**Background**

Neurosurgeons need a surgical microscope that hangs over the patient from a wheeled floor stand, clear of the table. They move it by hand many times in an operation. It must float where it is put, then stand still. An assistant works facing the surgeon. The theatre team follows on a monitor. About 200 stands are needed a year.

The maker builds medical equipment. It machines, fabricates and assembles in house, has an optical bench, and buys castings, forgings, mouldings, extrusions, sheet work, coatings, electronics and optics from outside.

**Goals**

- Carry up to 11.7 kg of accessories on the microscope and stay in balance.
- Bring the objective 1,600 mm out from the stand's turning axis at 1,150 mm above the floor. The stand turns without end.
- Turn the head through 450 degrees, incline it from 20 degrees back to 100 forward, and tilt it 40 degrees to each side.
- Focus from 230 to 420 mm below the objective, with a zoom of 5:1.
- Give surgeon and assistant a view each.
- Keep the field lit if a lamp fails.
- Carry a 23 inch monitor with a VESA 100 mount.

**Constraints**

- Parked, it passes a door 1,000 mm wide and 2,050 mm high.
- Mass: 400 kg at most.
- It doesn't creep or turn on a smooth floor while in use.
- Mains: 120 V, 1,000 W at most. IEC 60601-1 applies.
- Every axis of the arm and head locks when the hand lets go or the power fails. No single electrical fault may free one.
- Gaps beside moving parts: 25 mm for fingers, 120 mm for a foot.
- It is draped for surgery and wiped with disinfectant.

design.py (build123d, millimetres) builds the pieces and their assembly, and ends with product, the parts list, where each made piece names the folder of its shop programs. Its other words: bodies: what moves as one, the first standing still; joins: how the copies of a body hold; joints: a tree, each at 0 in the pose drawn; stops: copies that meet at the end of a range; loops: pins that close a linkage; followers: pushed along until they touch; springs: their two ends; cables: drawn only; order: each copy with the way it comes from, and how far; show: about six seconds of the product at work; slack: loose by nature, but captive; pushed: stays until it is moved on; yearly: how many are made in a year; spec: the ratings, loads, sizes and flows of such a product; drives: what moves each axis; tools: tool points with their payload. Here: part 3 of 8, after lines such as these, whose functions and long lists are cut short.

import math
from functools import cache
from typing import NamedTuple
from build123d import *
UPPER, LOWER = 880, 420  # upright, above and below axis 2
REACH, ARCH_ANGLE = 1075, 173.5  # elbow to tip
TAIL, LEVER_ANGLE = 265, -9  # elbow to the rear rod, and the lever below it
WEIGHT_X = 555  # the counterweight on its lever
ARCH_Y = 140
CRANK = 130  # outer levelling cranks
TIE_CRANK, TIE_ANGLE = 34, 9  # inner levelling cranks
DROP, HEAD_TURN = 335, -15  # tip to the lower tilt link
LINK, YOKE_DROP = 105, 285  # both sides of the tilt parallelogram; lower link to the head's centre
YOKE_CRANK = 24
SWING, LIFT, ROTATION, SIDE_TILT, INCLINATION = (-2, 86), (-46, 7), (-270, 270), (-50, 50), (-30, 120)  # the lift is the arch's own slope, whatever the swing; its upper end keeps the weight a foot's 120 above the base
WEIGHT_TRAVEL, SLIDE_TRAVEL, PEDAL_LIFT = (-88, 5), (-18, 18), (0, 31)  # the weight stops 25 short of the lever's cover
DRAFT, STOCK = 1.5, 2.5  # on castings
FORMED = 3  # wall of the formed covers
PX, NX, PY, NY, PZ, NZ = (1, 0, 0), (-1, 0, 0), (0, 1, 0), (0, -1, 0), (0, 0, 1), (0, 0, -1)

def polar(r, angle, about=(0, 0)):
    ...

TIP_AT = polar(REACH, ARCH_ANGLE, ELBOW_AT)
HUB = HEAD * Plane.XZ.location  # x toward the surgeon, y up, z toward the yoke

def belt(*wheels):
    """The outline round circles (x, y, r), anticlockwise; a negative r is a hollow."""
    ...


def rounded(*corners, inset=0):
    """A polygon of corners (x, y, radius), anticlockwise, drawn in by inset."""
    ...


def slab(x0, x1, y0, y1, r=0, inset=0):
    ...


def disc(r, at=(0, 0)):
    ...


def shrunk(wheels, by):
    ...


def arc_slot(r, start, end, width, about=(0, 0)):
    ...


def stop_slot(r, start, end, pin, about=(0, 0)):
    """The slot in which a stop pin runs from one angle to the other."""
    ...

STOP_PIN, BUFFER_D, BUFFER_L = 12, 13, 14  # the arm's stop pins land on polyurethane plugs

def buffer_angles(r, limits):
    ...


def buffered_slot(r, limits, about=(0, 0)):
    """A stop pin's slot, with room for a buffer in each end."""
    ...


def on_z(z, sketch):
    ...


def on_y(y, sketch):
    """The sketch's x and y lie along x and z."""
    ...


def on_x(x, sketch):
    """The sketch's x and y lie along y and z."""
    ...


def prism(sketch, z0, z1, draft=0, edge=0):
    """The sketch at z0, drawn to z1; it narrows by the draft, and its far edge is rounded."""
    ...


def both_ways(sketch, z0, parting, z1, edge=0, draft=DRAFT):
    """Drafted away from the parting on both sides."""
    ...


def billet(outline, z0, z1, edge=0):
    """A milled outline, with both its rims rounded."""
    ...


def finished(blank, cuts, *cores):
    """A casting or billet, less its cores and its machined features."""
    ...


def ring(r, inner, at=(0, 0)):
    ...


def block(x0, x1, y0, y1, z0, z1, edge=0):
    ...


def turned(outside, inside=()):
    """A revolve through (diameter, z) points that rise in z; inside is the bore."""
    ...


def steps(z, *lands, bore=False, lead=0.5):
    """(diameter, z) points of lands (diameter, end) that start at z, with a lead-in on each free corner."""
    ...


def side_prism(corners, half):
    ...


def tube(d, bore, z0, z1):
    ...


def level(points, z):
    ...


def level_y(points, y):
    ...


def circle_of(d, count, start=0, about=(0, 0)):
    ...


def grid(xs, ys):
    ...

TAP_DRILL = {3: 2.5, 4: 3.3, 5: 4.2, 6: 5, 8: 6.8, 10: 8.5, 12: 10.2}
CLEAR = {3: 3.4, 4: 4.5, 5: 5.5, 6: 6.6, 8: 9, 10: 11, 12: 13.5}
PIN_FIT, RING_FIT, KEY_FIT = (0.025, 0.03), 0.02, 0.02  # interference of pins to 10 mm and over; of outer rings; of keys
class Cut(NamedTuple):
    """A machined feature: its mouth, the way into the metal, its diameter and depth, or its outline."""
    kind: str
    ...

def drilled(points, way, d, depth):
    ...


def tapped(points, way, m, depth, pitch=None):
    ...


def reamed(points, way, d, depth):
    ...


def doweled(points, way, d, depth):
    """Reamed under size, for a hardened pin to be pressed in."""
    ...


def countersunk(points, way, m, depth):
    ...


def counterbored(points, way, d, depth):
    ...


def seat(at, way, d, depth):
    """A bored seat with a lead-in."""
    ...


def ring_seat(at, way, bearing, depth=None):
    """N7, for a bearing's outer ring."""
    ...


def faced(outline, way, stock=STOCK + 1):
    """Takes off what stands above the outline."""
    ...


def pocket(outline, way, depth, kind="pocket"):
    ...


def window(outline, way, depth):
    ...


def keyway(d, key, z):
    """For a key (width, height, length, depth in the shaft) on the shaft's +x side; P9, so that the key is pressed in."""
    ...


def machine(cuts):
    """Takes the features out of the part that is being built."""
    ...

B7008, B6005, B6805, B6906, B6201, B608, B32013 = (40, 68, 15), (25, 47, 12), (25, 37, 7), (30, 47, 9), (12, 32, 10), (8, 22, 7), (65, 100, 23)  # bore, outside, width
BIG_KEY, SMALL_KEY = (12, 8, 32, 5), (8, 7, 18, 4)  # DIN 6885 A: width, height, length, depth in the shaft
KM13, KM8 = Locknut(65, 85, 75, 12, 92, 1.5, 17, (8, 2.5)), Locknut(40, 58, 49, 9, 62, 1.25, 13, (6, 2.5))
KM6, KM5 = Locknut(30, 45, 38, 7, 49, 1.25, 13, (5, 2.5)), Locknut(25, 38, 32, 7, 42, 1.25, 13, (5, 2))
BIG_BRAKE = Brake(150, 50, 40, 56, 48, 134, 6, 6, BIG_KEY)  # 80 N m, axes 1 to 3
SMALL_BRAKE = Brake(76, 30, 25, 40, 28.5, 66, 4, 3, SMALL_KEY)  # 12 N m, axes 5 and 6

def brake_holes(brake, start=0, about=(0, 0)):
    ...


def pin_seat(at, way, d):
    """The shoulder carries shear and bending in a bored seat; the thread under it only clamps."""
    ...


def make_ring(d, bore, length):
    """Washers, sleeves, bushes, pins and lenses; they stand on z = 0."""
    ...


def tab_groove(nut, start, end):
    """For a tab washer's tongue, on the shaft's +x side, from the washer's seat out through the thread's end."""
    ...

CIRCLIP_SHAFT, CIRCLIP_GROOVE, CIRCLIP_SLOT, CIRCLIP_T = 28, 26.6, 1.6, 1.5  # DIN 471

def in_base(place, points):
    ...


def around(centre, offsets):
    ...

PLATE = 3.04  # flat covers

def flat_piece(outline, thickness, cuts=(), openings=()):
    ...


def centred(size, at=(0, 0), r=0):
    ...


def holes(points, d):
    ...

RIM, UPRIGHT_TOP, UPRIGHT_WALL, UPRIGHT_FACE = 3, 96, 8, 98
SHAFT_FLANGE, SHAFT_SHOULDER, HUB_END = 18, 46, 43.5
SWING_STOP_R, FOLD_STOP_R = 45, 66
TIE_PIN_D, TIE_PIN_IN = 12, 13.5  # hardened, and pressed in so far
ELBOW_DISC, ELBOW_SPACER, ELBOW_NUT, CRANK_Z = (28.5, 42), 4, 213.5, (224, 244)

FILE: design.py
CRANK_PIN_Z, CRANK_BORE = 233, 35
TIE_PIN = polar(TIE_CRANK, 180 - TIE_ANGLE)
ELBOW_SHAFT = steps(ELBOW_DISC[0], (88, ELBOW_DISC[1]), (48, SHAFT_SHOULDER), (B7008[0], CRANK_Z[0]), (CRANK_BORE - 0.02, CRANK_Z[1] - 4))
ELBOW_SHAFT_CUTS = tab_groove(KM8, ELBOW_NUT, CRANK_Z[0])
ELBOW_SHAFT_HOLES = [
    *doweled(level([TIE_PIN], ELBOW_DISC[0]), PZ, TIE_PIN_D, 15), *reamed([(CRANK_BORE / 2, 0, CRANK_PIN_Z)], NX, 8, CRANK_BORE + 1),
    *drilled([(0, 0, ELBOW_DISC[0])], PZ, 25, 170),  # hollow, to lighten the upright's top
]


def make_elbow_shaft():
    return finished(turned(ELBOW_SHAFT), ELBOW_SHAFT_CUTS + ELBOW_SHAFT_HOLES)


def crank_outline():
    return belt((0, 0, 30), (0, CRANK, 19))


# The crank stays level, so a pin in it stops the arch's slope on buffers in the tail: the weight clears the base, and the levelling rod stays off its dead centre.
# A guard under the crank covers the pin's slot
ARCH_STOP_R, ARCH_STOPS, ARCH_STOP_IN = 48, [ARCH_ANGLE - 90 - a for a in LIFT], 11.5
GUARD_T, GUARD_SCREWS = 9.53, grid((-16, 16), (39,))
CRANK_CUTS = [
    *seat((0, 0, CRANK_Z[0]), PZ, CRANK_BORE, 17), *pin_seat((0, CRANK, CRANK_Z[1]), NZ, 8),
    *doweled([(0, ARCH_STOP_R, CRANK_Z[0])], PZ, STOP_PIN, ARCH_STOP_IN), *tapped(level(GUARD_SCREWS, CRANK_Z[0]), PZ, 5, 12),
]
CRANK_HOLES = reamed([(30, 0, CRANK_PIN_Z)], NX, 8, 61)


def make_crank():
    return finished(billet(crank_outline(), *CRANK_Z, 3), CRANK_CUTS + CRANK_HOLES)


GUARD_HOLES = [*countersunk(level(GUARD_SCREWS, 0), PZ, 5, GUARD_T), *reamed([(0, ARCH_STOP_R, 0)], PZ, STOP_PIN, GUARD_T + 1)]


def guard_outline():
    return disc(53, (0, 7)) - disc(KM8.washer / 2 + 1)


def make_stop_guard():
    return flat_piece(guard_outline(), GUARD_T, GUARD_HOLES)


CRANK_CAP_R, CRANK_CAP_T = 24, 2


def make_crank_cap():
    return flat_piece(disc(CRANK_CAP_R), CRANK_CAP_T)


# ---------------------------------------------------------------- lever and counterweight
LEVER_Z, LEVER_BACK, LEVER_PARTING, RAIL_FACE, LEVER_TOP, LEVER_BOSS = 102, 103, 110, 142, 153, 166
LEVER_WHEELS = ((0, 0, 86), (125, -118, -60), (636, -44, 14), (636, 44, 14), (125, 118, -60))
LEVER_PILOT, ROD_FACE = 80, 95
PILOT_FOOT = 152.5  # a sensor arm of the thickest rolled plate still hangs clear of it
CELL_XS, CELL_SIZE = (150, 247, 271), (135, 283, 28, 22)  # the load cell's screws; its ends, width and height
BLUE_POSTS = grid((172,), (-36, 36))
SPINDLE_Y, LEVER_FLOOR = 133, 108  # the height of the weight's screw
NUT_HALF, BRACKET_T = 20, 12.7
BRACKET_XS = (WEIGHT_X + WEIGHT_TRAVEL[0] - NUT_HALF - BRACKET_T / 2, WEIGHT_X + WEIGHT_TRAVEL[1] + NUT_HALF + BRACKET_T / 2)
BRACKET_FEET, MOTOR_SCREWS = (-12, 12), ((16, 0), (0, 16), (0, -16))
GUIDE_Y, GUIDE_X, GUIDE_H = 44, 515, 28
GUIDE_SCREWS = [(x, 0) for x in (-90, -30, 30, 90)]  # a size 15 rail has its holes 60 apart
LEAD_X, LEAD_Z = 125, 128  # where the lever's cable enters


@cache
def lever_blank():
    top = LEVER_TOP - 1.5
    with BuildPart() as part:
        add([prism(belt(*LEVER_WHEELS), LEVER_PARTING, LEVER_BACK, DRAFT, 4), prism(belt(*LEVER_WHEELS), LEVER_PARTING, top, DRAFT)])
        add(prism(slab(325, 700, -80, 80), RAIL_FACE + STOCK, top + 1, -DRAFT), mode=Mode.SUBTRACT)
        add([prism(disc(LEVER_PILOT / 2 + STOCK), top - 1, LEVER_BOSS + STOCK, 2), prism(slab(234, 284, -16, 16, 5), top - 1, LEVER_BOSS + STOCK, 2)])
        add([prism(disc(r, at), top - 1, LEVER_TOP + STOCK, 5) for r, at in ((47, (0, 0)), *[(13, post_at) for post_at in BLUE_POSTS])])
        add([prism(disc(44), LEVER_BACK + 1, LEVER_Z - STOCK, 5), prism(disc(15, (TAIL, 0)), LEVER_BACK + 1, ROD_FACE - STOCK, 3)])
        hollows = [slab(290, 640, -30, 30, 8), slab(108, 144, -46, 46, 10)]
        add([prism(hollow, top, LEVER_FLOOR + STOCK, 2, 4) for hollow in hollows], mode=Mode.SUBTRACT)
    return part.part


def lever_core():
    return tube(58, 0, LEVER_Z - 35, LEVER_BOSS + 35)


LEVER_CUTS = [
    *faced(on_z(LEVER_Z, disc(45)), PZ), *ring_seat((0, 0, LEVER_Z), PZ, B7008), *doweled([(-FOLD_STOP_R, 0, LEVER_BACK)], PZ, STOP_PIN, 17),
    *faced(on_z(ROD_FACE, disc(16, (TAIL, 0))), PZ), *pin_seat((TAIL, 0, ROD_FACE), PZ, 12),
    *faced(on_z(LEVER_BOSS, disc(43)), NZ), *faced(on_z(LEVER_BOSS, slab(233, 285, -17, 17)), NZ), *ring_seat((0, 0, LEVER_BOSS), NZ, B7008),
    *faced(on_z(PILOT_FOOT, ring(48, LEVER_PILOT / 2 - 0.03)), NZ, 16.5), *[c for at in BLUE_POSTS for c in faced(on_z(LEVER_TOP, disc(14, at)), NZ)],
    *faced(on_z(RAIL_FACE, slab(396, 651, -59, 59)), NZ),
    *[c for x in BRACKET_XS for c in pocket(on_z(LEVER_FLOOR + STOCK, slab(x - 9, x + 9, -24.5, 24.5, 5)), NZ, STOCK)],
    *tapped([(x, 0, LEVER_BOSS) for x in CELL_XS[1:]], NZ, 8, 20), *counterbored(level(BLUE_POSTS, LEVER_BACK), PZ, 18, 11),
    *[c for y in (-GUIDE_Y, GUIDE_Y) for c in tapped(level(around((GUIDE_X, y), GUIDE_SCREWS), RAIL_FACE), NZ, 4, 12)],
]
LEVER_HOLES = [*drilled([(LEAD_X, 59, LEAD_Z)], NY, 12, 16), *drilled(level(BLUE_POSTS, LEVER_TOP), NZ, CLEAR[10], 40), *countersunk(level(grid(BRACKET_XS, BRACKET_FEET), LEVER_BACK), PZ, 5, 8)]
LEVER_CLAMPS = drilled([(x, y, LEVER_BACK) for x, y in ((128, -25), (128, 25), (350, 0), (530, 0))], PZ, CLEAR[5], 9)  # hold it down for machining


def make_lever():
    return finished(lever_blank(), LEVER_CUTS + LEVER_HOLES + LEVER_CLAMPS, lever_core())


ARM_PLATE = 12.7
SENSOR_ARM_CUTS = [*seat((0, 0, ARM_PLATE), NZ, LEVER_PILOT, ARM_PLATE + 0.5), *tapped(level(brake_holes(BIG_BRAKE, 30), ARM_PLATE), NZ, 6, ARM_PLATE + 2), *tapped([(CELL_XS[0], 0, ARM_PLATE)], NZ, 8, ARM_PLATE + 2.5)]


def sensor_arm_outline():
    return belt((0, 0, 74), (CELL_XS[0], 0, 15))


def make_sensor_arm():
    """Carries brake 3, and leans on the load cell that reads the imbalance."""
    return flat_piece(sensor_arm_outline(), ARM_PLATE, SENSOR_ARM_CUTS)


def make_load_cell():
    x0, x1, width, high = CELL_SIZE
    with BuildPart() as part:
        add(block(x0, x1, -width / 2, width / 2, 0, high))
        with Locations(*[(x, 0, high) for x in CELL_XS]):
            Hole(CLEAR[8] / 2)
        with Locations((190, 0, high), (208, 0, high)):
            Hole(10.5)
    return part.part


BLUE_WHEELS, BLUE_RIM, BLUE_TOP = ((0, 0, 86), (130, 0, 76), (230, 0, 56), (286, 0, 36), (230, 0, 56), (130, 0, 76)), 156.5, 276


def blue_form(inset=0, below=0):
    return prism(shrunk(BLUE_WHEELS, inset - below * math.tan(math.radians(2))), BLUE_RIM - below, BLUE_TOP - inset, 2, 20 - inset)


BLUE_CUTS = [
    *drilled(level(BLUE_POSTS, BLUE_TOP), NZ, CLEAR[5], 4),
    *pocket(on_z(BLUE_TOP, belt((-58, 0, 1), (294, 0, 1))), NZ, 0.6),
    *pocket(on_z(BLUE_TOP, arc_slot(480, -125, -93, 2, (262, 455))), NZ, 0.6),
]


def make_lever_cover():
    return finished(blue_form(), BLUE_CUTS, blue_form(FORMED, 5))


TRIM_PLATE, TRIM_PLATES, TRIM_SEAT = 6.35, 6, 228  # ballast that sets the middle of axis 2's balancing range
SHORT_PLATE, SHORT_PLATES, SHORT_PLATE_X = 12.7, 2, 82  # more of it, between the load cell and the trim plates, and clear of brake 3
POST_SEAT = TRIM_SEAT - SHORT_PLATES * SHORT_PLATE
TRIM_POST = steps(LEVER_TOP, (22, POST_SEAT), (12, BLUE_TOP - FORMED))
TRIM_POST_HOLES = [*tapped([(0, 0, LEVER_TOP)], PZ, 10, 19), *tapped([(0, 0, BLUE_TOP - FORMED)], NZ, 5, 10), *drilled([(11, 0, POST_SEAT - 12)], NX, 6, 23)]


@cache
def make_trim_post():
    return finished(turned(TRIM_POST), TRIM_POST_HOLES)


def trim_plate_outline():
    return shrunk(BLUE_WHEELS, 12)


@cache
def make_trim_plate():
    return flat_piece(trim_plate_outline(), TRIM_PLATE, openings=holes(BLUE_POSTS, 12.5))


SHORT_PLATE_HOLES = drilled(level(BLUE_POSTS, SHORT_PLATE), NZ, 12.5, SHORT_PLATE + 1)


def short_plate_outline():
    with BuildSketch() as sketch:
        add(trim_plate_outline())
        add(slab(-100, SHORT_PLATE_X, -100, 100), mode=Mode.SUBTRACT)
        fillet(sketch.vertices().group_by(Axis.X)[0], 6)
    return sketch.sketch


@cache
def make_short_trim_plate():
    return flat_piece(short_plate_outline(), SHORT_PLATE, SHORT_PLATE_HOLES)


BRACKET_W, BRACKET_H = 44.45, 48
SPINDLE_RISE = SPINDLE_Y - LEVER_FLOOR
SCREW_BRACKET_HOLES = [
    *reamed([(BRACKET_T / 2, 0, SPINDLE_RISE)], NX, 20, BRACKET_T + 1), *countersunk([(BRACKET_T / 2, y, SPINDLE_RISE - x) for x, y in MOTOR_SCREWS], NX, 4, BRACKET_T),
    *tapped([(0, y, 0) for y in BRACKET_FEET], PZ, 5, 9), *window(on_x(BRACKET_T / 2, slab(-8.2, 8.2, SPINDLE_RISE - 5.5, BRACKET_H + 6, 5)), NX, BRACKET_T + 0.5),
]


@cache
def make_screw_bracket():
    return finished(block(-BRACKET_T / 2, BRACKET_T / 2, -BRACKET_W / 2, BRACKET_W / 2, 0, BRACKET_H), SCREW_BRACKET_HOLES)


def make_weight_motor():
    """Gearmotor and Tr16x4 screw, along z; the flange lies on z = 0."""
    span = BRACKET_XS[1] - BRACKET_XS[0]
    with BuildPart() as part:
        add(turned(steps(-116, (34, -104), (40, -44), (42, 0), (20, 4), (16, span - 0.5), (12, span + BRACKET_T))))
        with Locations(*MOTOR_SCREWS):
            Hole(2, 10)
    return part.part


WEIGHT_Z = (RAIL_FACE + GUIDE_H, 205, 280, 335)
NUT_SCREWS, BLOCK_SCREWS = grid((-12, 12), (-12, 12)), grid((-13, 13), (-13, 13))

def make_weight_nut():
    with BuildPart() as part:
        add(block(-NUT_HALF, NUT_HALF, -NUT_HALF, NUT_HALF, SPINDLE_Y - 16, WEIGHT_Z[0]))
        add(Pos(0, 0, SPINDLE_Y) * Rot(0, 90, 0) * tube(16.2, 0, -30, 30), mode=Mode.SUBTRACT)
        with Locations(*level(NUT_SCREWS, WEIGHT_Z[0])):
            Hole(2.5, 14)
    return part.part


class Guide(NamedTuple):
    """A bought profile rail and its block."""
    length: float
    width: float
    high: float
    holes: list
    screw: int
    block: tuple  # length, width, underside, top
    block_holes: list
    block_screw: int


BIG_GUIDE = Guide(230, 15, 15, GUIDE_SCREWS, 4, (61, 34, 4.3, GUIDE_H), BLOCK_SCREWS, 4)


def rail_section(g, play=0):
    half, waist = g.width / 2 + play, g.width / 2 - 1.5 + play
    side = [(half, 0), (half, g.high - 5.5 + play), (waist, g.high - 4), (half, g.high - 2.5 - play), (half, g.high + play)]
    with BuildSketch(Plane.YZ) as section:
        Polygon(*side, *[(-y, z) for y, z in reversed(side)], align=None)
    return section.sketch


def make_guide_rail(g):
    with BuildPart() as part:
        extrude(rail_section(g), g.length / 2, both=True)
        with Locations(*level(g.holes, g.high)):
            CounterBoreHole(CLEAR[g.screw] / 2, 0.95 * g.screw, g.screw + 1)
    return part.part


def make_guide_block(g):
    length, width, low, top = g.block
    with BuildPart() as part:
        add(block(-length / 2, length / 2, -width / 2, width / 2, low, top))
        extrude(rail_section(g, 0.03), length, both=True, mode=Mode.SUBTRACT)
        with Locations(*level(g.block_holes, top)):
            Hole(g.block_screw / 2, g.block_screw + 1.6)
    return part.part


WEIGHT_D, WEIGHT_BORE, WEIGHT_BOLTS, TRIM_SCREWS = 240, 150, ((0, -95), (0, 95)), grid((-35, 35), (92,))
# The hollow of ring and cap takes up to nine discs, and each balances 0.7 kg more at the head. A disc is screwed to the one below it, a quarter turn on; the head as drawn takes one
HOLLOW_D, DISC_T, DISCS_MOST, DISC_SCREW_R = 139, 12.7, 9, 45
DISC_SEAT, DISC_SCREWS, NEXT_DISC_SCREWS = WEIGHT_Z[1] + 4, circle_of(2 * DISC_SCREW_R, 2), circle_of(2 * DISC_SCREW_R, 2, 90)
CARRIAGE_SCREWS = [p for y in (-GUIDE_Y, GUIDE_Y) for p in around((0, y), BLOCK_SCREWS)]
CARRIAGE = steps(WEIGHT_Z[0], (WEIGHT_D, WEIGHT_Z[1]), (WEIGHT_BORE - 0.1, WEIGHT_Z[1] + 4), lead=1.5)
CARRIAGE_HOLES = [
    *drilled(level(CARRIAGE_SCREWS, WEIGHT_Z[1] + 4), NZ, CLEAR[4], 40), *counterbored(level(CARRIAGE_SCREWS, WEIGHT_Z[1] + 4), NZ, 8, 18.5),
    *drilled(level(NUT_SCREWS, WEIGHT_Z[1] + 4), NZ, CLEAR[5], 40), *counterbored(level(NUT_SCREWS, WEIGHT_Z[1] + 4), NZ, 10, 19),
    *drilled(level(WEIGHT_BOLTS, WEIGHT_Z[0]), PZ, CLEAR[12], 36), *counterbored(level(WEIGHT_BOLTS, WEIGHT_Z[0]), PZ, 20, 13),
    *tapped(level(TRIM_SCREWS, WEIGHT_Z[0]), PZ, 8, 38),
]
CARRIAGE_DISC_HOLES = tapped(level(DISC_SCREWS, DISC_SEAT), NZ, 5, 10)
WEIGHT_RING = steps(WEIGHT_Z[1], (WEIGHT_D, WEIGHT_Z[2]), lead=1.5), steps(WEIGHT_Z[1], (WEIGHT_BORE, WEIGHT_Z[1] + 4.5), (HOLLOW_D, WEIGHT_Z[2] - 4.5), (WEIGHT_BORE, WEIGHT_Z[2]), bore=True, lead=1)
WEIGHT_RING_HOLES = drilled(level(WEIGHT_BOLTS, WEIGHT_Z[2]), NZ, CLEAR[12], 76)
WEIGHT_CAP = [*steps(WEIGHT_Z[2] - 4, (WEIGHT_BORE - 0.1, WEIGHT_Z[2]), (WEIGHT_D, WEIGHT_Z[3]), lead=1.5)[:-2], (WEIGHT_D, WEIGHT_Z[3] - 6), (WEIGHT_D - 4, WEIGHT_Z[3] - 2), (WEIGHT_D - 14, WEIGHT_Z[3])]
WEIGHT_CAP_HOLES = tapped(level(WEIGHT_BOLTS, WEIGHT_Z[2]), PZ, 12, 26)
HOLLOW_END = math.ceil(DISC_SEAT + DISCS_MOST * DISC_T + 1)
WEIGHT_CAP_BORE = [(HOLLOW_D + 2, WEIGHT_CAP[0][1]), (HOLLOW_D, WEIGHT_CAP[0][1] + 1), (HOLLOW_D, HOLLOW_END)]
DISC_HOLES = [*countersunk(level(DISC_SCREWS, DISC_T), NZ, 5, DISC_T + 1), *tapped(level(NEXT_DISC_SCREWS, DISC_T), NZ, 5, DISC_T + 2)]


def make_weight_carriage():
    return finished(turned(CARRIAGE), CARRIAGE_HOLES + CARRIAGE_DISC_HOLES)


def make_weight_ring():
    return finished(turned(*WEIGHT_RING), WEIGHT_RING_HOLES)


def make_weight_cap():
    return finished(turned(WEIGHT_CAP), WEIGHT_CAP_HOLES, turned(WEIGHT_CAP_BORE))


def weight_disc_outline():
    return disc(HOLLOW_D / 2 - 0.5)


def make_weight_disc():
    return flat_piece(weight_disc_outline(), DISC_T, DISC_HOLES)


TRIM_Z = 122
TRIM_CUTS = [*faced(on_z(WEIGHT_Z[0], slab(-56, 56, 69, 161)), NZ), *drilled(level(TRIM_SCREWS, TRIM_Z), PZ, CLEAR[8], 49), *counterbored(level(TRIM_SCREWS, TRIM_Z), PZ, 15, 6)]


def trim_blank():
    return prism(slab(-55, 55, 70, 160, 14), WEIGHT_Z[0] + STOCK, TRIM_Z, 2, 8)


def make_trim_weight():
    return finished(trim_blank(), TRIM_CUTS)


# ---------------------------------------------------------------- rods
class Eye(NamedTuple):
    """A rod's end: two bearings on a shoulder screw. Its z = 0 faces the link."""
    d: float
    width: float
    bearing: tuple
    gap: float
    tube: float
    wall: float
    floor: float  # of the tube's socket, from the centre


BIG_EYE, SMALL_EYE = Eye(58, 36, B6201, 3, 31.75, 1.6, 20), Eye(44, 27, B608, 4, 22.225, 1.6, 13.5)
SHIM = 2


def eye_profile(e):
    bore = e.bearing[1] - RING_FIT / 2  # M7: a steel eye closes the raceway more
    return steps(0, (e.d, e.width), lead=2), steps(0, (bore, e.bearing[2]), (e.bearing[1] - 4, e.bearing[2] + e.gap), (bore, e.width), bore=True, lead=0.3)


def eye_socket(e):
    return counterbored([(e.d / 2, 0, e.width / 2)], NX, e.tube + 0.15, e.d / 2 - e.floor)


@cache
def make_big_eye():
    return finished(turned(*eye_profile(BIG_EYE)), eye_socket(BIG_EYE))


@cache
def make_small_eye():
    return finished(turned(*eye_profile(SMALL_EYE)), eye_socket(SMALL_EYE))


def eye_cap_profile(e):
    return [(e.bearing[1] - 1.1, -2.2), (e.bearing[1] - 0.1, -1.7), (e.bearing[1] - 0.1, 0), (e.d - 5, 0), (e.d - 5, 1), (e.d - 14, 4)]


@cache
def make_big_cap():
    return finished(turned(eye_cap_profile(BIG_EYE)), [])


@cache
def make_small_cap():
    return finished(turned(eye_cap_profile(SMALL_EYE)), [])


def make_rear_rod():
    e = BIG_EYE
    return make_ring(e.tube, e.tube - 2 * e.wall, UPPER + LOWER - 2 * e.floor)


def make_levelling_rod():
    e = SMALL_EYE
    return make_ring(e.tube, e.tube - 2 * e.wall, REACH - 2 * e.floor)


SLEEVE_BORE = 32
SLEEVE, SLEEVE_HOLES = ([(46, 45), (50, 47), (50, 285), (38, 305), (38, 325)], [(SLEEVE_BORE, 45), (SLEEVE_BORE, 325)]), tapped([(25, 0, 265)], NX, 5, 12)
COLLAR, COLLAR_HOLES = (steps(325, (58, 355), lead=3), steps(325, (SLEEVE_BORE, 355), bore=True)), tapped([(29, 0, 340)], NX, 5, 16)


def make_rod_sleeve():
    return finished(turned(*SLEEVE), SLEEVE_HOLES)


def make_rod_collar():
    return finished(turned(*COLLAR), COLLAR_HOLES)


# ---------------------------------------------------------------- arch
ARCH_D, ARCH_WALL, ARCH_R, ARCH_BEND, SOCKET_DEPTH, SOCKET_D = 76.2, 3, 1550, 15, 70, 90
TAIL_MOUTH = (134, 105)
NOSE_MOUTH = (TAIL_MOUTH[0] + 2 * ARCH_R * math.sin(math.radians(ARCH_BEND)) - REACH, TAIL_MOUTH[1])
TAIL_SOCKET = Plane((*TAIL_MOUTH, ARCH_Y), x_dir=PZ, z_dir=(*polar(1, ARCH_BEND), 0)).location  # z out of the mouth, x along the pivots
NOSE_SOCKET = Plane((*NOSE_MOUTH, ARCH_Y), x_dir=PZ, z_dir=(*polar(1, 180 - ARCH_BEND), 0)).location
TAIL_PIN = polar(TAIL, ARCH_ANGLE - LEVER_ANGLE)
TAIL_WHEELS, TAIL_Z = ((*TAIL_PIN, 29), (0, 4, 47), (74, 94, 41), (-145, 56, 36)), (100, ARCH_Y, 180)
TAIL_WINDOW = (-178, -98)  # where the cables enter from below


def socket_screws(socket):
    return [(in_base(socket, [(side * SOCKET_D / 2, 0, -30)])[0], (0, 0, -side)) for side in (1, -1)]


def socket_cuts(socket):
    return seat(tuple(socket.position), tuple(-Plane(socket).z_dir), ARCH_D + 0.15, SOCKET_DEPTH) + faced(socket * disc(SOCKET_D / 2 + 1), tuple(-Plane(socket).z_dir))


def socket_holes(socket):
    return [c for at, way in socket_screws(socket) for c in tapped([at], way, 6, 13)]


def socket_blank(socket):
    with BuildPart() as part:
        add(turned([(60, -135), (SOCKET_D, -SOCKET_DEPTH - 6), (SOCKET_D, 2 * STOCK)]))
        add(side_prism([(-50, -140), (50, -140), (50, STOCK - 0.5), (0, STOCK + 0.5), (-50, STOCK - 0.5)], 50), mode=Mode.INTERSECT)  # draft on the mouth
    return socket * part.part


def socket_core(socket):
    return socket * turned([(44, -120), (ARCH_D - 6, -SOCKET_DEPTH - 2), (ARCH_D - 6, 50)])


ARCH_HOLES = [c for socket in (TAIL_SOCKET, Pos(REACH, 0, 0) * NOSE_SOCKET) for at, way in socket_screws(socket) for c in drilled([(*at[:2], ARCH_Y - way[2] * ARCH_D / 2)], way, 4.2, ARCH_WALL + 2)]
ARCH_START = polar(-SOCKET_DEPTH, ARCH_BEND, TAIL_MOUTH)


def make_arch():
    with BuildPart() as part:
        with BuildLine(Plane.XY.offset(ARCH_Y)):
            straight = Line(ARCH_START, TAIL_MOUTH)
            bow = JernArc(TAIL_MOUTH, straight % 1, ARCH_R, -2 * ARCH_BEND)
            PolarLine(bow @ 1, SOCKET_DEPTH, -ARCH_BEND)
        with BuildSketch(TAIL_SOCKET * Pos(0, 0, -SOCKET_DEPTH)):
            add(ring(ARCH_D / 2, ARCH_D / 2 - ARCH_WALL))
        sweep()
        machine(ARCH_HOLES)
    return part.part


def tail_hub(more=0):
    """Round the elbow's bearing, with a lobe for the stop's slot."""
    first, last = buffer_angles(ARCH_STOP_R, ARCH_STOPS)
    return belt((0, 0, 46 + more), *[(*polar(ARCH_STOP_R, first + (last - first) * k / 3), 15 + more) for k in range(4)])


@cache
def tail_blank():
    with BuildPart() as part:
        add(both_ways(belt(*TAIL_WHEELS), *TAIL_Z, edge=12, draft=3))
        add(socket_blank(TAIL_SOCKET))
        add([prism(tail_hub(), ARCH_Y, ELBOW_NUT + STOCK, 1), prism(disc(46), ARCH_Y, TAIL_Z[0] - 0.5, 1)])
        add(prism(disc(15, TAIL_PIN), ARCH_Y - 20, ROD_FACE - STOCK, 2))
    return part.part


@cache
def tail_core():
    with BuildPart() as part:
        add(both_ways(belt((-215, 0, 26), (-70, -12, 18), (-62, 40, -14), (20, 62, 13), (50, 93.5, 30), (-145, 56, 29)), TAIL_Z[0] + 7, ARCH_Y, TAIL_Z[2] - 7, 8, 3))
        add(socket_core(TAIL_SOCKET))
        add(both_ways(slab(*TAIL_WINDOW, -85, 10, 6), ARCH_Y - 20, ARCH_Y, ARCH_Y + 20, 5))
    return part.part


def tail_hub_core():
    return tube(58, 0, TAIL_Z[0] - 35, ELBOW_NUT + 35)


TAIL_CUTS = [
    *ring_seat((0, 0, TAIL_Z[0] - 0.5), PZ, B7008, UPRIGHT_FACE + ELBOW_SPACER + B7008[2] - TAIL_Z[0] + 0.5),
    *faced(on_z(ROD_FACE, disc(16, TAIL_PIN)), PZ), *pin_seat((*TAIL_PIN, ROD_FACE), PZ, 12),
    *faced(on_z(ELBOW_NUT, tail_hub(1)), NZ), *ring_seat((0, 0, ELBOW_NUT), NZ, B7008), *pocket(on_z(ELBOW_NUT, buffered_slot(ARCH_STOP_R, ARCH_STOPS)), NZ, BUFFER_L),
    *socket_cuts(TAIL_SOCKET),
]
TAIL_HOLES = [*drilled([(*TAIL_PIN, ROD_FACE - STOCK)], PZ, TAP_DRILL[10], TAIL_Z[2] - ROD_FACE + STOCK), *socket_holes(TAIL_SOCKET)]


def make_tail():
    return finished(tail_blank(), TAIL_CUTS + TAIL_HOLES, tail_core(), tail_hub_core())


NOSE_WHEELS, NOSE_Z, NOSE_FACE = ((0, 0, 38), (20, 32, 38), (-2, 72, 50), (-62, 88, 42)), (99, ARCH_Y, 181), 186
TIP_PIN_DEPTH, TIP_KEEPER_Z = 24, 177  # a cross pin keeps the tip pin in
NOSE_BOSS = 30


@cache
def nose_blank():
    with BuildPart() as part:
        add(both_ways(belt(*NOSE_WHEELS), *NOSE_Z, edge=24))
        add(socket_blank(NOSE_SOCKET))
        add(prism(disc(NOSE_BOSS), ARCH_Y + 20, NOSE_FACE + STOCK, 2))
    return part.part


@cache
def nose_core():
    with BuildPart() as part:
        add(both_ways(belt((0, 10, 26), (14, 36, 32), (-3, 72, 41), (-55, 84, 30)), NOSE_Z[0] + 12, ARCH_Y, ARCH_Y + 16, 12))
        add(socket_core(NOSE_SOCKET))
        add(both_ways(rounded((0, 22, 4), (-62, -55, 4), (0, -85, 4), (70, -38, 4)), ARCH_Y - 13, ARCH_Y, ARCH_Y + 13, 3))  # the cables' way down
    return part.part


NOSE_CUTS = [
    *faced(on_z(NOSE_FACE, disc(NOSE_BOSS + 1)), NZ), *seat((0, 0, NOSE_FACE), NZ, B6005[0], TIP_PIN_DEPTH + 1),
    *socket_cuts(NOSE_SOCKET),
]
NOSE_HOLES = [*socket_holes(NOSE_SOCKET), *drilled([(0, -31, TIP_KEEPER_Z)], PY, 6, 53)]


def make_nose():
    return finished(nose_blank(), NOSE_CUTS + NOSE_HOLES, nose_core())


BLOCK_HALF, BLOCK_Z, BLOCK_Y, BLOCK_LAP = 41, (NOSE_FACE + 2, 270), (-99, 34), -80
TIP_NUT = BLOCK_Z[1] - 13
TIP_PIN = steps(NOSE_FACE - TIP_PIN_DEPTH, (B6005[0] + 0.05, NOSE_FACE), (31, BLOCK_Z[0]), (B6005[0], TIP_NUT + 9))
LAP_SCREWS = grid((-24, 24), (210, 250))
TIP_CAP_D = 64
TIP_PIN_CUTS, TIP_PIN_HOLES = tab_groove(KM5, TIP_NUT, TIP_PIN[-1][1]), drilled([(0, -13, TIP_KEEPER_Z)], PY, 6, 27)


def make_tip_pin():
    return finished(turned(TIP_PIN), TIP_PIN_CUTS + TIP_PIN_HOLES)


def tip_block_outline():
    return rounded((-BLOCK_HALF, BLOCK_LAP, 4), (BLOCK_HALF, BLOCK_LAP, 4), (BLOCK_HALF, BLOCK_Y[1], 12), (14, CRANK + 18, 13), (-14, CRANK + 18, 13), (-BLOCK_HALF, BLOCK_Y[1], 12))


TIP_BLOCK_CUTS = [
    *faced(on_z(CRANK_Z[1], slab(-BLOCK_HALF - 1, BLOCK_HALF + 1, BLOCK_Y[1] + 2, CRANK + 20)), NZ, BLOCK_Z[1] - CRANK_Z[1]), *pin_seat((0, CRANK, CRANK_Z[1]), NZ, 8),
    *ring_seat((0, 0, BLOCK_Z[1]), NZ, B6005, BLOCK_Z[1] - TIP_NUT + B6005[2]), *counterbored([(0, 0, BLOCK_Z[1])], NZ, 41, 47),
    *ring_seat((0, 0, BLOCK_Z[0]), PZ, B6005), *counterbored([(0, 0, BLOCK_Z[0])], PZ, 41, 37),
]
TIP_BLOCK_HOLES = tapped(level_y(LAP_SCREWS, BLOCK_LAP), PY, 8, 19)


def make_tip_block():
    return finished(billet(tip_block_outline(), *BLOCK_Z, 3), TIP_BLOCK_CUTS + TIP_BLOCK_HOLES)


TIP_CAP = [(B6005[1] - 1.1, -3), (B6005[1] - 0.1, -2.5), (B6005[1] - 0.1, 0), (TIP_CAP_D, 0), (TIP_CAP_D, 2), (TIP_CAP_D - 3, 3.5)]


def make_tip_cap():
    return finished(turned(TIP_CAP), [])


# ---------------------------------------------------------------- axis 4
SWIVEL = Pos(TIP_AT[0], ARCH_Y, TIP_AT[1] + BLOCK_Y[0])
RING_R, RING_H, RING_FOOT = 50, 57, DROP + BLOCK_Y[0]
RING_TONGUE = (BLOCK_Z[0] - ARCH_Y, BLOCK_Z[1] - ARCH_Y)
RING_SCREWS = [(x, z - ARCH_Y) for x, z in LAP_SCREWS]
# The head hangs on this shaft. Its nut is drawn home against the shaft's shoulder, through a sleeve between the inner rings, so none of its force passes the balls.
# A tab washer locks it, a circlip stands over it as a second hold, and the well round it takes a socket
RING_WELL, RING_SHIM, RING_LEAD = (58, 15), 1, polar(35, 100)  # the well's diameter and depth
RING_BEARING = RING_H - RING_WELL[1] - B6906[2]
RING_NUT = RING_H - RING_WELL[1] + RING_SHIM
RING_THREAD = RING_NUT + 9
RING_CLIP = RING_THREAD + 0.5
HOUSING_TOP, TURN_FLANGE, STOP_RING, STOP_RING_BORE = 180, 189.5, 12.7, 34.5  # a ring of the thickest rolled plate still floats on the flange
TURN_STOP_R, TURN_TAB, TURN_DOWEL, TURN_SPACER = SMALL_BRAKE.pcd / 2, 7.5, 6, 3
TURN_SLACK = round(math.degrees(math.asin((TURN_TAB + 3.5) / TURN_STOP_R)), 2)  # half the angle that the ring's tab and the stop screw's head take up


def swivel_ring_outline():
    end = RING_TONGUE[1] - 2
    return belt((0, 0, RING_R), (BLOCK_HALF + 9, 42, -9), (BLOCK_HALF - 2, end, 2), (2 - BLOCK_HALF, end, 2), (-BLOCK_HALF - 9, 42, -9))


SWIVEL_RING_CUTS = [
    *faced(on_z(BLOCK_LAP - BLOCK_Y[0], slab(-RING_R, RING_R, RING_TONGUE[0], RING_TONGUE[1] + 1)), NZ, RING_H - BLOCK_LAP + BLOCK_Y[0]),
    *counterbored([(0, 0, RING_H)], NZ, *RING_WELL), *ring_seat((0, 0, RING_H - RING_WELL[1]), NZ, B6906), *counterbored([(0, 0, RING_H)], NZ, 41, 33),
    *ring_seat((0, 0, 0), PZ, B6906), *counterbored([(0, 0, 0)], PZ, 41, 25),
    *tapped(level(brake_holes(SMALL_BRAKE, 180 + HEAD_TURN), 0), PZ, 4, 12), *drilled(level([RING_LEAD], 0), PZ, 6, RING_H + 1),
    *drilled(level(RING_SCREWS, 0), PZ, CLEAR[8], 20), *counterbored(level(RING_SCREWS, 0), PZ, 15, 9),
]


def make_swivel_ring():
    return finished(billet(swivel_ring_outline(), 0, RING_H), SWIVEL_RING_CUTS)


TURN_SCREWS = circle_of(44, 4, 45)
TURN_BRAKE = RING_FOOT - SMALL_BRAKE.length
TURN_SHAFT = steps(HOUSING_TOP - 4, (29.95, HOUSING_TOP), (80, TURN_FLANGE), (34, TURN_BRAKE - TURN_SPACER), (B6906[0], RING_FOOT + RING_THREAD), (CIRCLIP_SHAFT, RING_FOOT + RING_H + 1))
TURN_GROOVE = (RING_FOOT + RING_CLIP, RING_FOOT + RING_CLIP + CIRCLIP_SLOT)
# The leads slide freely in the bore and lie loose in the arch, so the head's turn spreads over 1.3 m of them, at 210 degrees a metre at most
TURN_BORE = [(19, HOUSING_TOP - 4), (19, RING_FOOT + RING_H + 1)]
TURN_SHAFT_HOLES = [*drilled(level(TURN_SCREWS, HOUSING_TOP), PZ, CLEAR[5], TURN_FLANGE - HOUSING_TOP + 1), *[Cut("flare", (0, 0, z), way, d, 2.5) for (d, z), way in zip(TURN_BORE, (PZ, NZ))]]
TURN_SHAFT_CUTS = [
    *pocket(on_z(TURN_FLANGE, stop_slot(TURN_STOP_R, *[side * (ROTATION[1] - 180 + TURN_SLACK) for side in (-1, 1)], TURN_DOWEL)), NZ, 5.5),
    *counterbored(level(TURN_SCREWS, TURN_FLANGE), NZ, 9.5, 5.5),
    *keyway(B6906[0], SMALL_KEY, TURN_BRAKE + 15), *tab_groove(KM6, RING_FOOT + RING_NUT, TURN_SHAFT[-1][1]),
]


def make_rotation_shaft():
    return finished(turned(TURN_SHAFT, TURN_BORE), TURN_SHAFT_HOLES + TURN_SHAFT_CUTS, tube(B6906[0], CIRCLIP_GROOVE, *TURN_GROOVE))


STOP_RING_HOLES = doweled([(TURN_STOP_R, 0, STOP_RING)], NZ, TURN_DOWEL, STOP_RING + 1)


def stop_ring_outline():
    return belt((0, 0, 26), (28, -TURN_TAB - 3, -3), (TURN_STOP_R, 0, TURN_TAB), (28, TURN_TAB + 3, -3))


def make_stop_ring():
    """Floats between shaft and brake, so that the head turns one and a half times round."""
    return flat_piece(stop_ring_outline(), STOP_RING, STOP_RING_HOLES, [disc(STOP_RING_BORE / 2)])


# ---------------------------------------------------------------- axis 5
HOUSING_R, HOUSING_Z, HOUSING_EDGE, TILT_BRAKE = 46, (-45, 0, 48), 14, -20
TILT_STOP_R, LINK_Z = 27, (50, 70)
SKIRT_SCREWS, TILT_COVER_SCREWS = grid((-33, 33), (-32, 35)), ((-22, 54), (22, 54))
HOUSING_LEAD, HOUSING_PLUG = (-8, 152), (-24, 111)


@cache
def housing_blank():
    with BuildPart() as part:
        add(both_ways(belt((0, 0, HOUSING_R), (0, 240, HOUSING_R)), HOUSING_Z[0], HOUSING_Z[1], HOUSING_Z[2] - 1, HOUSING_EDGE, 1))
        add([prism(disc(33), 30, HOUSING_Z[2] + STOCK, 2), prism(disc(16, (0, LINK)), 30, HOUSING_Z[2] + STOCK, 2)])
        add(prism(belt((0, 0, 44), (0, 28, 44)), 0, HOUSING_Z[0], 1))
        add(both_ways(slab(-60, 60, -60, HOUSING_TOP + STOCK + 0.4), -60, 0, 60, draft=1), mode=Mode.INTERSECT)
    return part.part


@cache
def housing_core():
    with BuildPart() as part:
        add(both_ways(slab(-38, 38, 62, HOUSING_TOP - 13, 10), HOUSING_Z[0] + 7, 0, HOUSING_Z[2] - 22, 8))
        add(Rot(-90, 0, 0) * tube(24, 0, HOUSING_TOP - 20, HOUSING_TOP + 35))
        add(prism(slab(-12, 12, 46, 68, 5), -15, -80))
        add([tube(28, 0, -30, HOUSING_Z[2] + 35), tube(72, 0, -80, TILT_BRAKE - STOCK), block(-8, 8, 0, 50, -80, -55)])
    return part.part


HOUSING_CUTS = [
    *counterbored([(0, 0, HOUSING_Z[0])], PZ, SMALL_BRAKE.d + 1, TILT_BRAKE - HOUSING_Z[0]), *ring_seat((0, 0, TILT_BRAKE), PZ, B6805),
    *tapped(level(brake_holes(SMALL_BRAKE, 30), TILT_BRAKE), PZ, 4, 12), *tapped(level(TILT_COVER_SCREWS, HOUSING_Z[0]), PZ, 3, 8), *tapped(level([HOUSING_PLUG], HOUSING_Z[0]), PZ, 6, 9),
    *faced(on_z(HOUSING_Z[2], disc(34)), NZ), *faced(on_z(HOUSING_Z[2], disc(17, (0, LINK))), NZ), *ring_seat((0, 0, HOUSING_Z[2]), NZ, B6805),
    *pocket(on_z(HOUSING_Z[2], stop_slot(TILT_STOP_R, *SIDE_TILT, 6)), NZ, 6), *tapped([(0, LINK, HOUSING_Z[2])], NZ, 10, 26),
    *drilled(level([HOUSING_LEAD], HOUSING_Z[2]), NZ, 22, 28),
    *faced(on_y(HOUSING_TOP, slab(-47, 47, HOUSING_Z[0] - 1, HOUSING_Z[2] + 1)), NY), *seat((0, HOUSING_TOP, 0), NY, 30, 6),
    *tapped(level_y(TURN_SCREWS, HOUSING_TOP), NY, 5, 15), *tapped(level_y(SKIRT_SCREWS, HOUSING_TOP), NY, 3, 9),
]


def make_housing():
    return finished(housing_blank(), HOUSING_CUTS, housing_core())


def make_skirt():
    """Hides brake 4. It stands on z = 0, with y toward the surgeon."""
    box, screws = (-HOUSING_R, HOUSING_R, 1 - HOUSING_Z[2], -HOUSING_Z[0], HOUSING_EDGE), [(x, -z) for x, z in SKIRT_SCREWS]
    with BuildPart() as part:
        extrude(slab(*box), RING_FOOT - HOUSING_TOP - 1, dir=PZ)
        add([prism(slab(*box, 2.5), 4, RING_FOOT), prism(disc(40.5), 0, 4)], mode=Mode.SUBTRACT)
        machine(drilled(level(screws, 4), NZ, CLEAR[3], 5))
    return part.part


TILT_COVER_H = 17


def make_tilt_cover():
    wheels = ((0, 0, 43), (0, 28, 43))
    with BuildPart() as part:
        add(prism(belt(*wheels), 0, -TILT_COVER_H, edge=7))
        add(prism(shrunk(wheels, 2.5), 0, 2.2 - TILT_COVER_H, edge=4.5), mode=Mode.SUBTRACT)
        add([Pos(at) * tube(10, 0, 1 - TILT_COVER_H, 0) for at in TILT_COVER_SCREWS])
        add(prism(slab(-15, 11, 48, 67, 3), 7 - TILT_COVER_H, -3 - TILT_COVER_H, edge=1))  # a pad with a square window
        add(prism(centred((11, 11), (-6, 58), 1), -3 - TILT_COVER_H, 2 - TILT_COVER_H), mode=Mode.SUBTRACT)
        machine(drilled(level(TILT_COVER_SCREWS, 0), NZ, CLEAR[3], TILT_COVER_H) + counterbored(level(TILT_COVER_SCREWS, -TILT_COVER_H), PZ, 6.5, TILT_COVER_H - 6))
    return part.part


TILT_NUT, LINK_PIN_Z = TILT_BRAKE - SMALL_BRAKE.length, sum(LINK_Z) / 2
TILT_SHAFT = steps(TILT_NUT - 9, (B6805[0], HOUSING_Z[2]), (29, LINK_Z[0]), (B6805[0] - 0.02, LINK_Z[1]))
TILT_SHAFT_CUTS = [*keyway(B6805[0], SMALL_KEY, TILT_NUT + 15), *tab_groove(KM5, TILT_NUT, TILT_SHAFT[0][1])]


def cross_pin(z):
    return reamed([(0, B6805[0] / 2, z)], NY, 6, B6805[0] + 1)


def make_tilt_shaft():
    return finished(turned(TILT_SHAFT), TILT_SHAFT_CUTS + cross_pin(LINK_PIN_Z))


LINK_R = 28
LINK_POCKETS = [c for x in (22, 55) for c in pocket(on_z(LINK_Z[1], slab(x, x + 28, -22, 22, 5)), NZ, 4.5)]
LOWER_LINK_CUTS = [*[c for x in (0, LINK) for c in seat((x, 0, LINK_Z[0]), PZ, B6805[0], 21)], *doweled([(TILT_STOP_R, 0, LINK_Z[0])], PZ, 6, 12), *LINK_POCKETS]
LOWER_LINK_HOLES = reamed([(x, LINK_R, LINK_PIN_Z) for x in (0, LINK)], NY, 6, 2 * LINK_R + 1)
UPPER_LINK_CUTS = [
    *ring_seat((0, 0, LINK_Z[0]), PZ, B6201), *drilled([(0, 0, LINK_Z[0])], PZ, 25, 21),
    *ring_seat((LINK, 0, LINK_Z[1]), NZ, B6201), *drilled([(LINK, 0, LINK_Z[1])], NZ, 25, 21), *LINK_POCKETS,
]


def link_outline():
    return slab(-LINK_R, LINK + LINK_R, -LINK_R, LINK_R, 16)


def make_lower_link():
    return finished(billet(link_outline(), *LINK_Z, 3), LOWER_LINK_CUTS + LOWER_LINK_HOLES)


def make_upper_link():
    return finished(billet(link_outline(), *LINK_Z, 3), UPPER_LINK_CUTS)


YOKE_FACE, YOKE_Z, YOKE_HUB, YOKE_WALL = LINK_Z[1] + SHIM, (115, 194), 148, 7
YOKE_PIVOTS = ((LINK, 0), (LINK, -YOKE_DROP))
YOKE_WHEELS = ((*YOKE_PIVOTS[1], 41), (165, -192, 65), (160, -15, 70), (149, 72, -15), (119, 119, 15), (89, 119, 15), (*YOKE_PIVOTS[0], 41), (162, -60, -18), (135, -152, -45))
YOKE_SCREWS = ((104, 130), (68.2, 0), (186, 45.6), (226, -110), (184, -110), (208, -235.3), (68.2, -YOKE_DROP))
# Links, yoke and head hang 11.1 N m on axis 5. A gas spring, let down to 395 N and hardly changing over its stroke, pushes the yoke rod up on a crank that follows the same cosine.
# It drops in at its full length of 205 while the cranks stand at top centre, before the links are pinned
STRUT_FOOT, STRUT_HEAD, STRUT_Z, STRUT_EYE = (203, -205), (207, -25), 146, 10
STRUT_L, STRUT_BOSS = math.dist(STRUT_FOOT, STRUT_HEAD), STRUT_Z - STRUT_EYE / 2
# A coil spring beside it pulls the rod up with 70 N more. A screw in the yoke's shoulder sets it from 58 to 134 N, which trims -0.3 to +1.5 N m with the cover on
TILT_PEG, TILT_SPRING_Z, TILT_SCREW_SEAT, TILT_HOOK_Y, TILT_HOOK_T = (203, -200), 183.3, 33, (-93, -31), 7.94
COIL_D, COIL_WIRE, COIL_SPAN = 18, 2.2, 104.7  # between the middles of its eyes
YOKE_IN, YOKE_OUT = (70, 72, 140), (181, -269, 136)  # where the cables enter and leave


@cache
def yoke_blank():
    with BuildPart() as part:
        add(prism(belt(*YOKE_WHEELS), YOKE_Z[1] + STOCK, YOKE_Z[0], 1, 8))
        add([prism(slab(LINK - 27, LINK + 27, y - r, y + r, 14), YOKE_Z[0] + 9, YOKE_FACE - STOCK, 1, 3) for y, r in ((LINK + 2, 25), (0, 30))])
        add(prism(disc(26, YOKE_PIVOTS[1]), YOKE_Z[0] + 2, YOKE_Z[0] - STOCK, 3))
    return part.part


@cache
def yoke_core():
    with BuildPart() as part:
        add(both_ways(shrunk(YOKE_WHEELS, YOKE_WALL), YOKE_Z[0] + 6, YOKE_Z[1] + STOCK, YOKE_Z[1] + 30, 4, 1))
        add([prism(disc(26, YOKE_PIVOTS[0]), YOKE_HUB, YOKE_Z[0]), prism(disc(37, YOKE_PIVOTS[1]), YOKE_HUB, YOKE_Z[0]), prism(disc(9, STRUT_FOOT), STRUT_BOSS + STOCK, YOKE_Z[0])], mode=Mode.SUBTRACT)
        add(prism(slab(195, 222, 26, 50, 5), YOKE_Z[1] + STOCK, YOKE_Z[0]), mode=Mode.SUBTRACT)  # the trim screw's boss
        add([Pos(at) * tube(29, 0, z - 30, YOKE_HUB + 5) for at, z in zip(YOKE_PIVOTS, (YOKE_FACE, YOKE_Z[0]))])
    return part.part


YOKE_CUTS = [
    *faced(on_z(YOKE_Z[1], slab(63, 231, -YOKE_DROP - 42, 135)), NZ), *[c for at in YOKE_PIVOTS for c in ring_seat((*at, YOKE_HUB), NZ, B6805)],
    *tapped(level(YOKE_SCREWS, YOKE_Z[1]), NZ, 3, 8), *counterbored(level([STRUT_FOOT], STRUT_BOSS + STOCK), NZ, 20.4, STOCK), *doweled(level([STRUT_FOOT], STRUT_BOSS), NZ, 8, 17),
    *[c for y in (0, LINK) for c in faced(on_z(YOKE_FACE, slab(LINK - 28, LINK + 28, y - 31, y + 31)), PZ)], *ring_seat((*YOKE_PIVOTS[0], YOKE_FACE), PZ, B6805), *tapped([(LINK, LINK, YOKE_FACE)], PZ, 10, 19),
    *faced(on_z(YOKE_Z[0], disc(27, YOKE_PIVOTS[1])), PZ), *ring_seat((*YOKE_PIVOTS[1], YOKE_Z[0]), PZ, B6805),
]
YOKE_HOLES = [
    *drilled([(YOKE_IN[0] - 3, *YOKE_IN[1:])], PX, 22, 14), *drilled([YOKE_OUT], (*polar(1, 135), 0), 22, 16),
    *drilled([(TILT_PEG[0], TILT_SCREW_SEAT + 12, TILT_SPRING_Z)], NY, 13, 12), *countersunk([(TILT_PEG[0], TILT_SCREW_SEAT, TILT_SPRING_Z)], NY, 5, 11),
]


def make_yoke():
    return finished(yoke_blank(), YOKE_CUTS + YOKE_HOLES, yoke_core())


def make_yoke_cover():
    return flat_piece(belt(*YOKE_WHEELS), PLATE, openings=holes(YOKE_SCREWS, CLEAR[3]))


AXLE_DISC, ARM_BOSS, ARM_PIN = (150, 160), (-113, -86), -102


def axle_profile(end):
    return steps(end, (B6805[0], YOKE_HUB), (29, AXLE_DISC[0]), (64, AXLE_DISC[1]))


def axle_holes(pin):
    return [*doweled([(YOKE_CRANK, 0, AXLE_DISC[1])], NZ, 8, 11), *cross_pin(pin)]


UPPER_AXLE, LOWER_AXLE = (LINK_Z[0], LINK_PIN_Z), (-ARM_BOSS[1] + 6, -ARM_PIN)  # its end and its cross pin


def make_upper_axle():
    return finished(turned(axle_profile(UPPER_AXLE[0])), axle_holes(UPPER_AXLE[1]))


def make_lower_axle():
    return finished(turned(axle_profile(LOWER_AXLE[0])), axle_holes(LOWER_AXLE[1]))


YOKE_ROD_HOLES = [
    *reamed(level([(0, 0), (0, -YOKE_DROP)], ARM_PLATE), NZ, 10, ARM_PLATE + 1), *tapped([(STRUT_HEAD[0] - LINK - YOKE_CRANK, STRUT_HEAD[1], ARM_PLATE)], NZ, 6, ARM_PLATE + 2),
    *doweled([(TILT_PEG[0] - LINK - YOKE_CRANK, TILT_PEG[1], ARM_PLATE)], NZ, 8, ARM_PLATE + 1),
]


def yoke_rod_outline():
    return belt((0, -YOKE_DROP, 8), (37, -180, 54), (37, -37, 54), (0, 0, 8), (36, -44, -34), (36, -180, -34))


def make_yoke_rod():
    return flat_piece(yoke_rod_outline(), ARM_PLATE, YOKE_ROD_HOLES)


TILT_HOOK_HOLES = tapped([(TILT_HOOK_Y[1], 0, TILT_HOOK_T / 2)], NX, 5, 11)


def tilt_hook_outline():
    """One finger takes the spring's eye, the other the screw."""
    low, high = TILT_HOOK_Y
    return slab(low, high, -9.3, 9.3, 2) - slab(low + 6, high - 9, -3.8, 20, 2)


def make_tilt_hook():
    return flat_piece(tilt_hook_outline(), TILT_HOOK_T, TILT_HOOK_HOLES)


def make_tilt_spring():
    """Along z, from the middle of its lower eye."""
    with BuildPart() as part:
        add(tube(COIL_D, COIL_D - 2 * COIL_WIRE, 2.2, COIL_SPAN - 2.2))
        with Locations(Rot(90, 0, 0), Pos(0, 0, COIL_SPAN) * Rot(90, 0, 0)):
            Torus((COIL_D - COIL_WIRE) / 2, COIL_WIRE / 2 - 0.02)
    return part.part


def strut_eye(z):
    return extrude(on_x(0, ring(7.5, 4.05, (0, z))), STRUT_EYE / 2, both=True, mode=Mode.PRIVATE)

def make_balance_spring():
    """The gas spring's cylinder, along z; the rod's eye lies about the origin."""
    with BuildPart() as part:
        add(turned([(20, 74), (22, 75), (22, STRUT_L - 18), (9, STRUT_L - 15), (9, STRUT_L - 5)]))
        add(tube(8.1, 0, 74, 150), mode=Mode.SUBTRACT)
        add(strut_eye(STRUT_L))
    return part.part


def make_balance_spring_rod():
    with BuildPart() as part:
        add([tube(8, 0, 5, 115), strut_eye(0)])
    return part.part


# ---------------------------------------------------------------- axis 6 and the balance slides
HUB_R, HUB_Z, HUB_STOP_R, HUB_STOP_AT = 42, (119, 152), 27.5, 90
BODY_HALF, SLIDE_PLATE, STAGE = 62, 6.35, 14
BED_Z = BODY_HALF + 2 * (SLIDE_PLATE + STAGE)
STAGE_A = HUB * Pos(0, 0, BED_Z) * Rot(180, 0, 0)  # fore and aft
STAGE_B = STAGE_A * Pos(0, 0, STAGE + SLIDE_PLATE) * Rot(0, 0, -90)  # up and down
GRIP_Z, GRIP_LEAN, STEM_D = 231, 14, 16
HUB_NUT = HUB_Z[1] + SMALL_BRAKE.length
HUB_LEAD = polar(31, 180)


@cache
def head_arm_blank():
    parting = sum(HUB_Z) / 2
    with BuildPart() as part:
        add(both_ways(disc(HUB_R + 0.4), HUB_Z[0] - STOCK, parting, HUB_Z[1] + STOCK))
        add(both_ways(belt((-20, 0, 32), (-93, 0, 20)), HUB_Z[0] + 1, parting, HUB_Z[1] - 4, 10))
        add(prism(slab(ARM_BOSS[0] - STOCK, ARM_BOSS[1], -21.5, 21.5, 9), parting, LINK - 20, 1, 6))
    return part.part


HEAD_ARM_CUTS = [
    *faced(on_z(HUB_Z[1], disc(HUB_R + 1)), NZ), *ring_seat((0, 0, HUB_Z[1]), NZ, B6805), *counterbored([(0, 0, HUB_Z[1])], NZ, 32, 28),
    *tapped(level(brake_holes(SMALL_BRAKE), HUB_Z[1]), NZ, 4, 12),
    *faced(on_z(HUB_Z[0], disc(HUB_R + 1)), PZ), *ring_seat((0, 0, HUB_Z[0]), PZ, B6805),
    *pocket(on_z(HUB_Z[0], stop_slot(HUB_STOP_R, HUB_STOP_AT - INCLINATION[1], HUB_STOP_AT - INCLINATION[0], 5)), PZ, 6),
    *faced(on_x(ARM_BOSS[0], slab(-22, 22, LINK - 21, HUB_Z[1])), PX), *seat((ARM_BOSS[0], 0, LINK), PX, B6805[0], 22),
]
HEAD_ARM_HOLES = reamed([(ARM_PIN, 21.5, LINK)], NY, 6, 44)


def make_head_arm():
    return finished(head_arm_blank(), HEAD_ARM_CUTS + HEAD_ARM_HOLES)


BED_SCREWS, HUB_FLANGE = circle_of(50, 4, 45), (BED_Z + SLIDE_PLATE, HUB_Z[0] - SHIM)
INCLINE_SHAFT = steps(HUB_FLANGE[0] - 5, (11.95, HUB_FLANGE[0]), (68, HUB_FLANGE[1]), (29, HUB_Z[0]), (B6805[0], HUB_NUT + 9), (STEM_D, GRIP_Z + 9))
INCLINE_SHAFT_CUTS = [
    *tapped(level(BED_SCREWS, HUB_FLANGE[0]), PZ, 5, 10), *doweled(level([polar(HUB_STOP_R, HUB_STOP_AT)], HUB_FLANGE[0]), PZ, 5, 9),
    *keyway(B6805[0], SMALL_KEY, HUB_Z[1] + 15), *tab_groove(KM5, HUB_NUT, HUB_NUT + 9),
]
INCLINE_SHAFT_HOLES = tapped([(*polar(STEM_D / 2, 90 + GRIP_LEAN), GRIP_Z)], (*polar(-1, 90 + GRIP_LEAN), 0), 5, STEM_D + 2)


def make_inclination_shaft():
    return finished(turned(INCLINE_SHAFT), INCLINE_SHAFT_CUTS + INCLINE_SHAFT_HOLES)


HUB_END_Z = HUB_NUT + 12
HUB_COVER = [*steps(HUB_Z[1] + 0.5, (2 * HUB_R, HUB_END_Z))[:-2], (2 * HUB_R, HUB_END_Z - 3), (2 * HUB_R - 6, HUB_END_Z)], steps(HUB_Z[1] + 0.5, (SMALL_BRAKE.d + 1, HUB_NUT), (KM5.washer + 2, HUB_NUT + 10), (STEM_D + 2, HUB_END_Z), bore=True, lead=0)
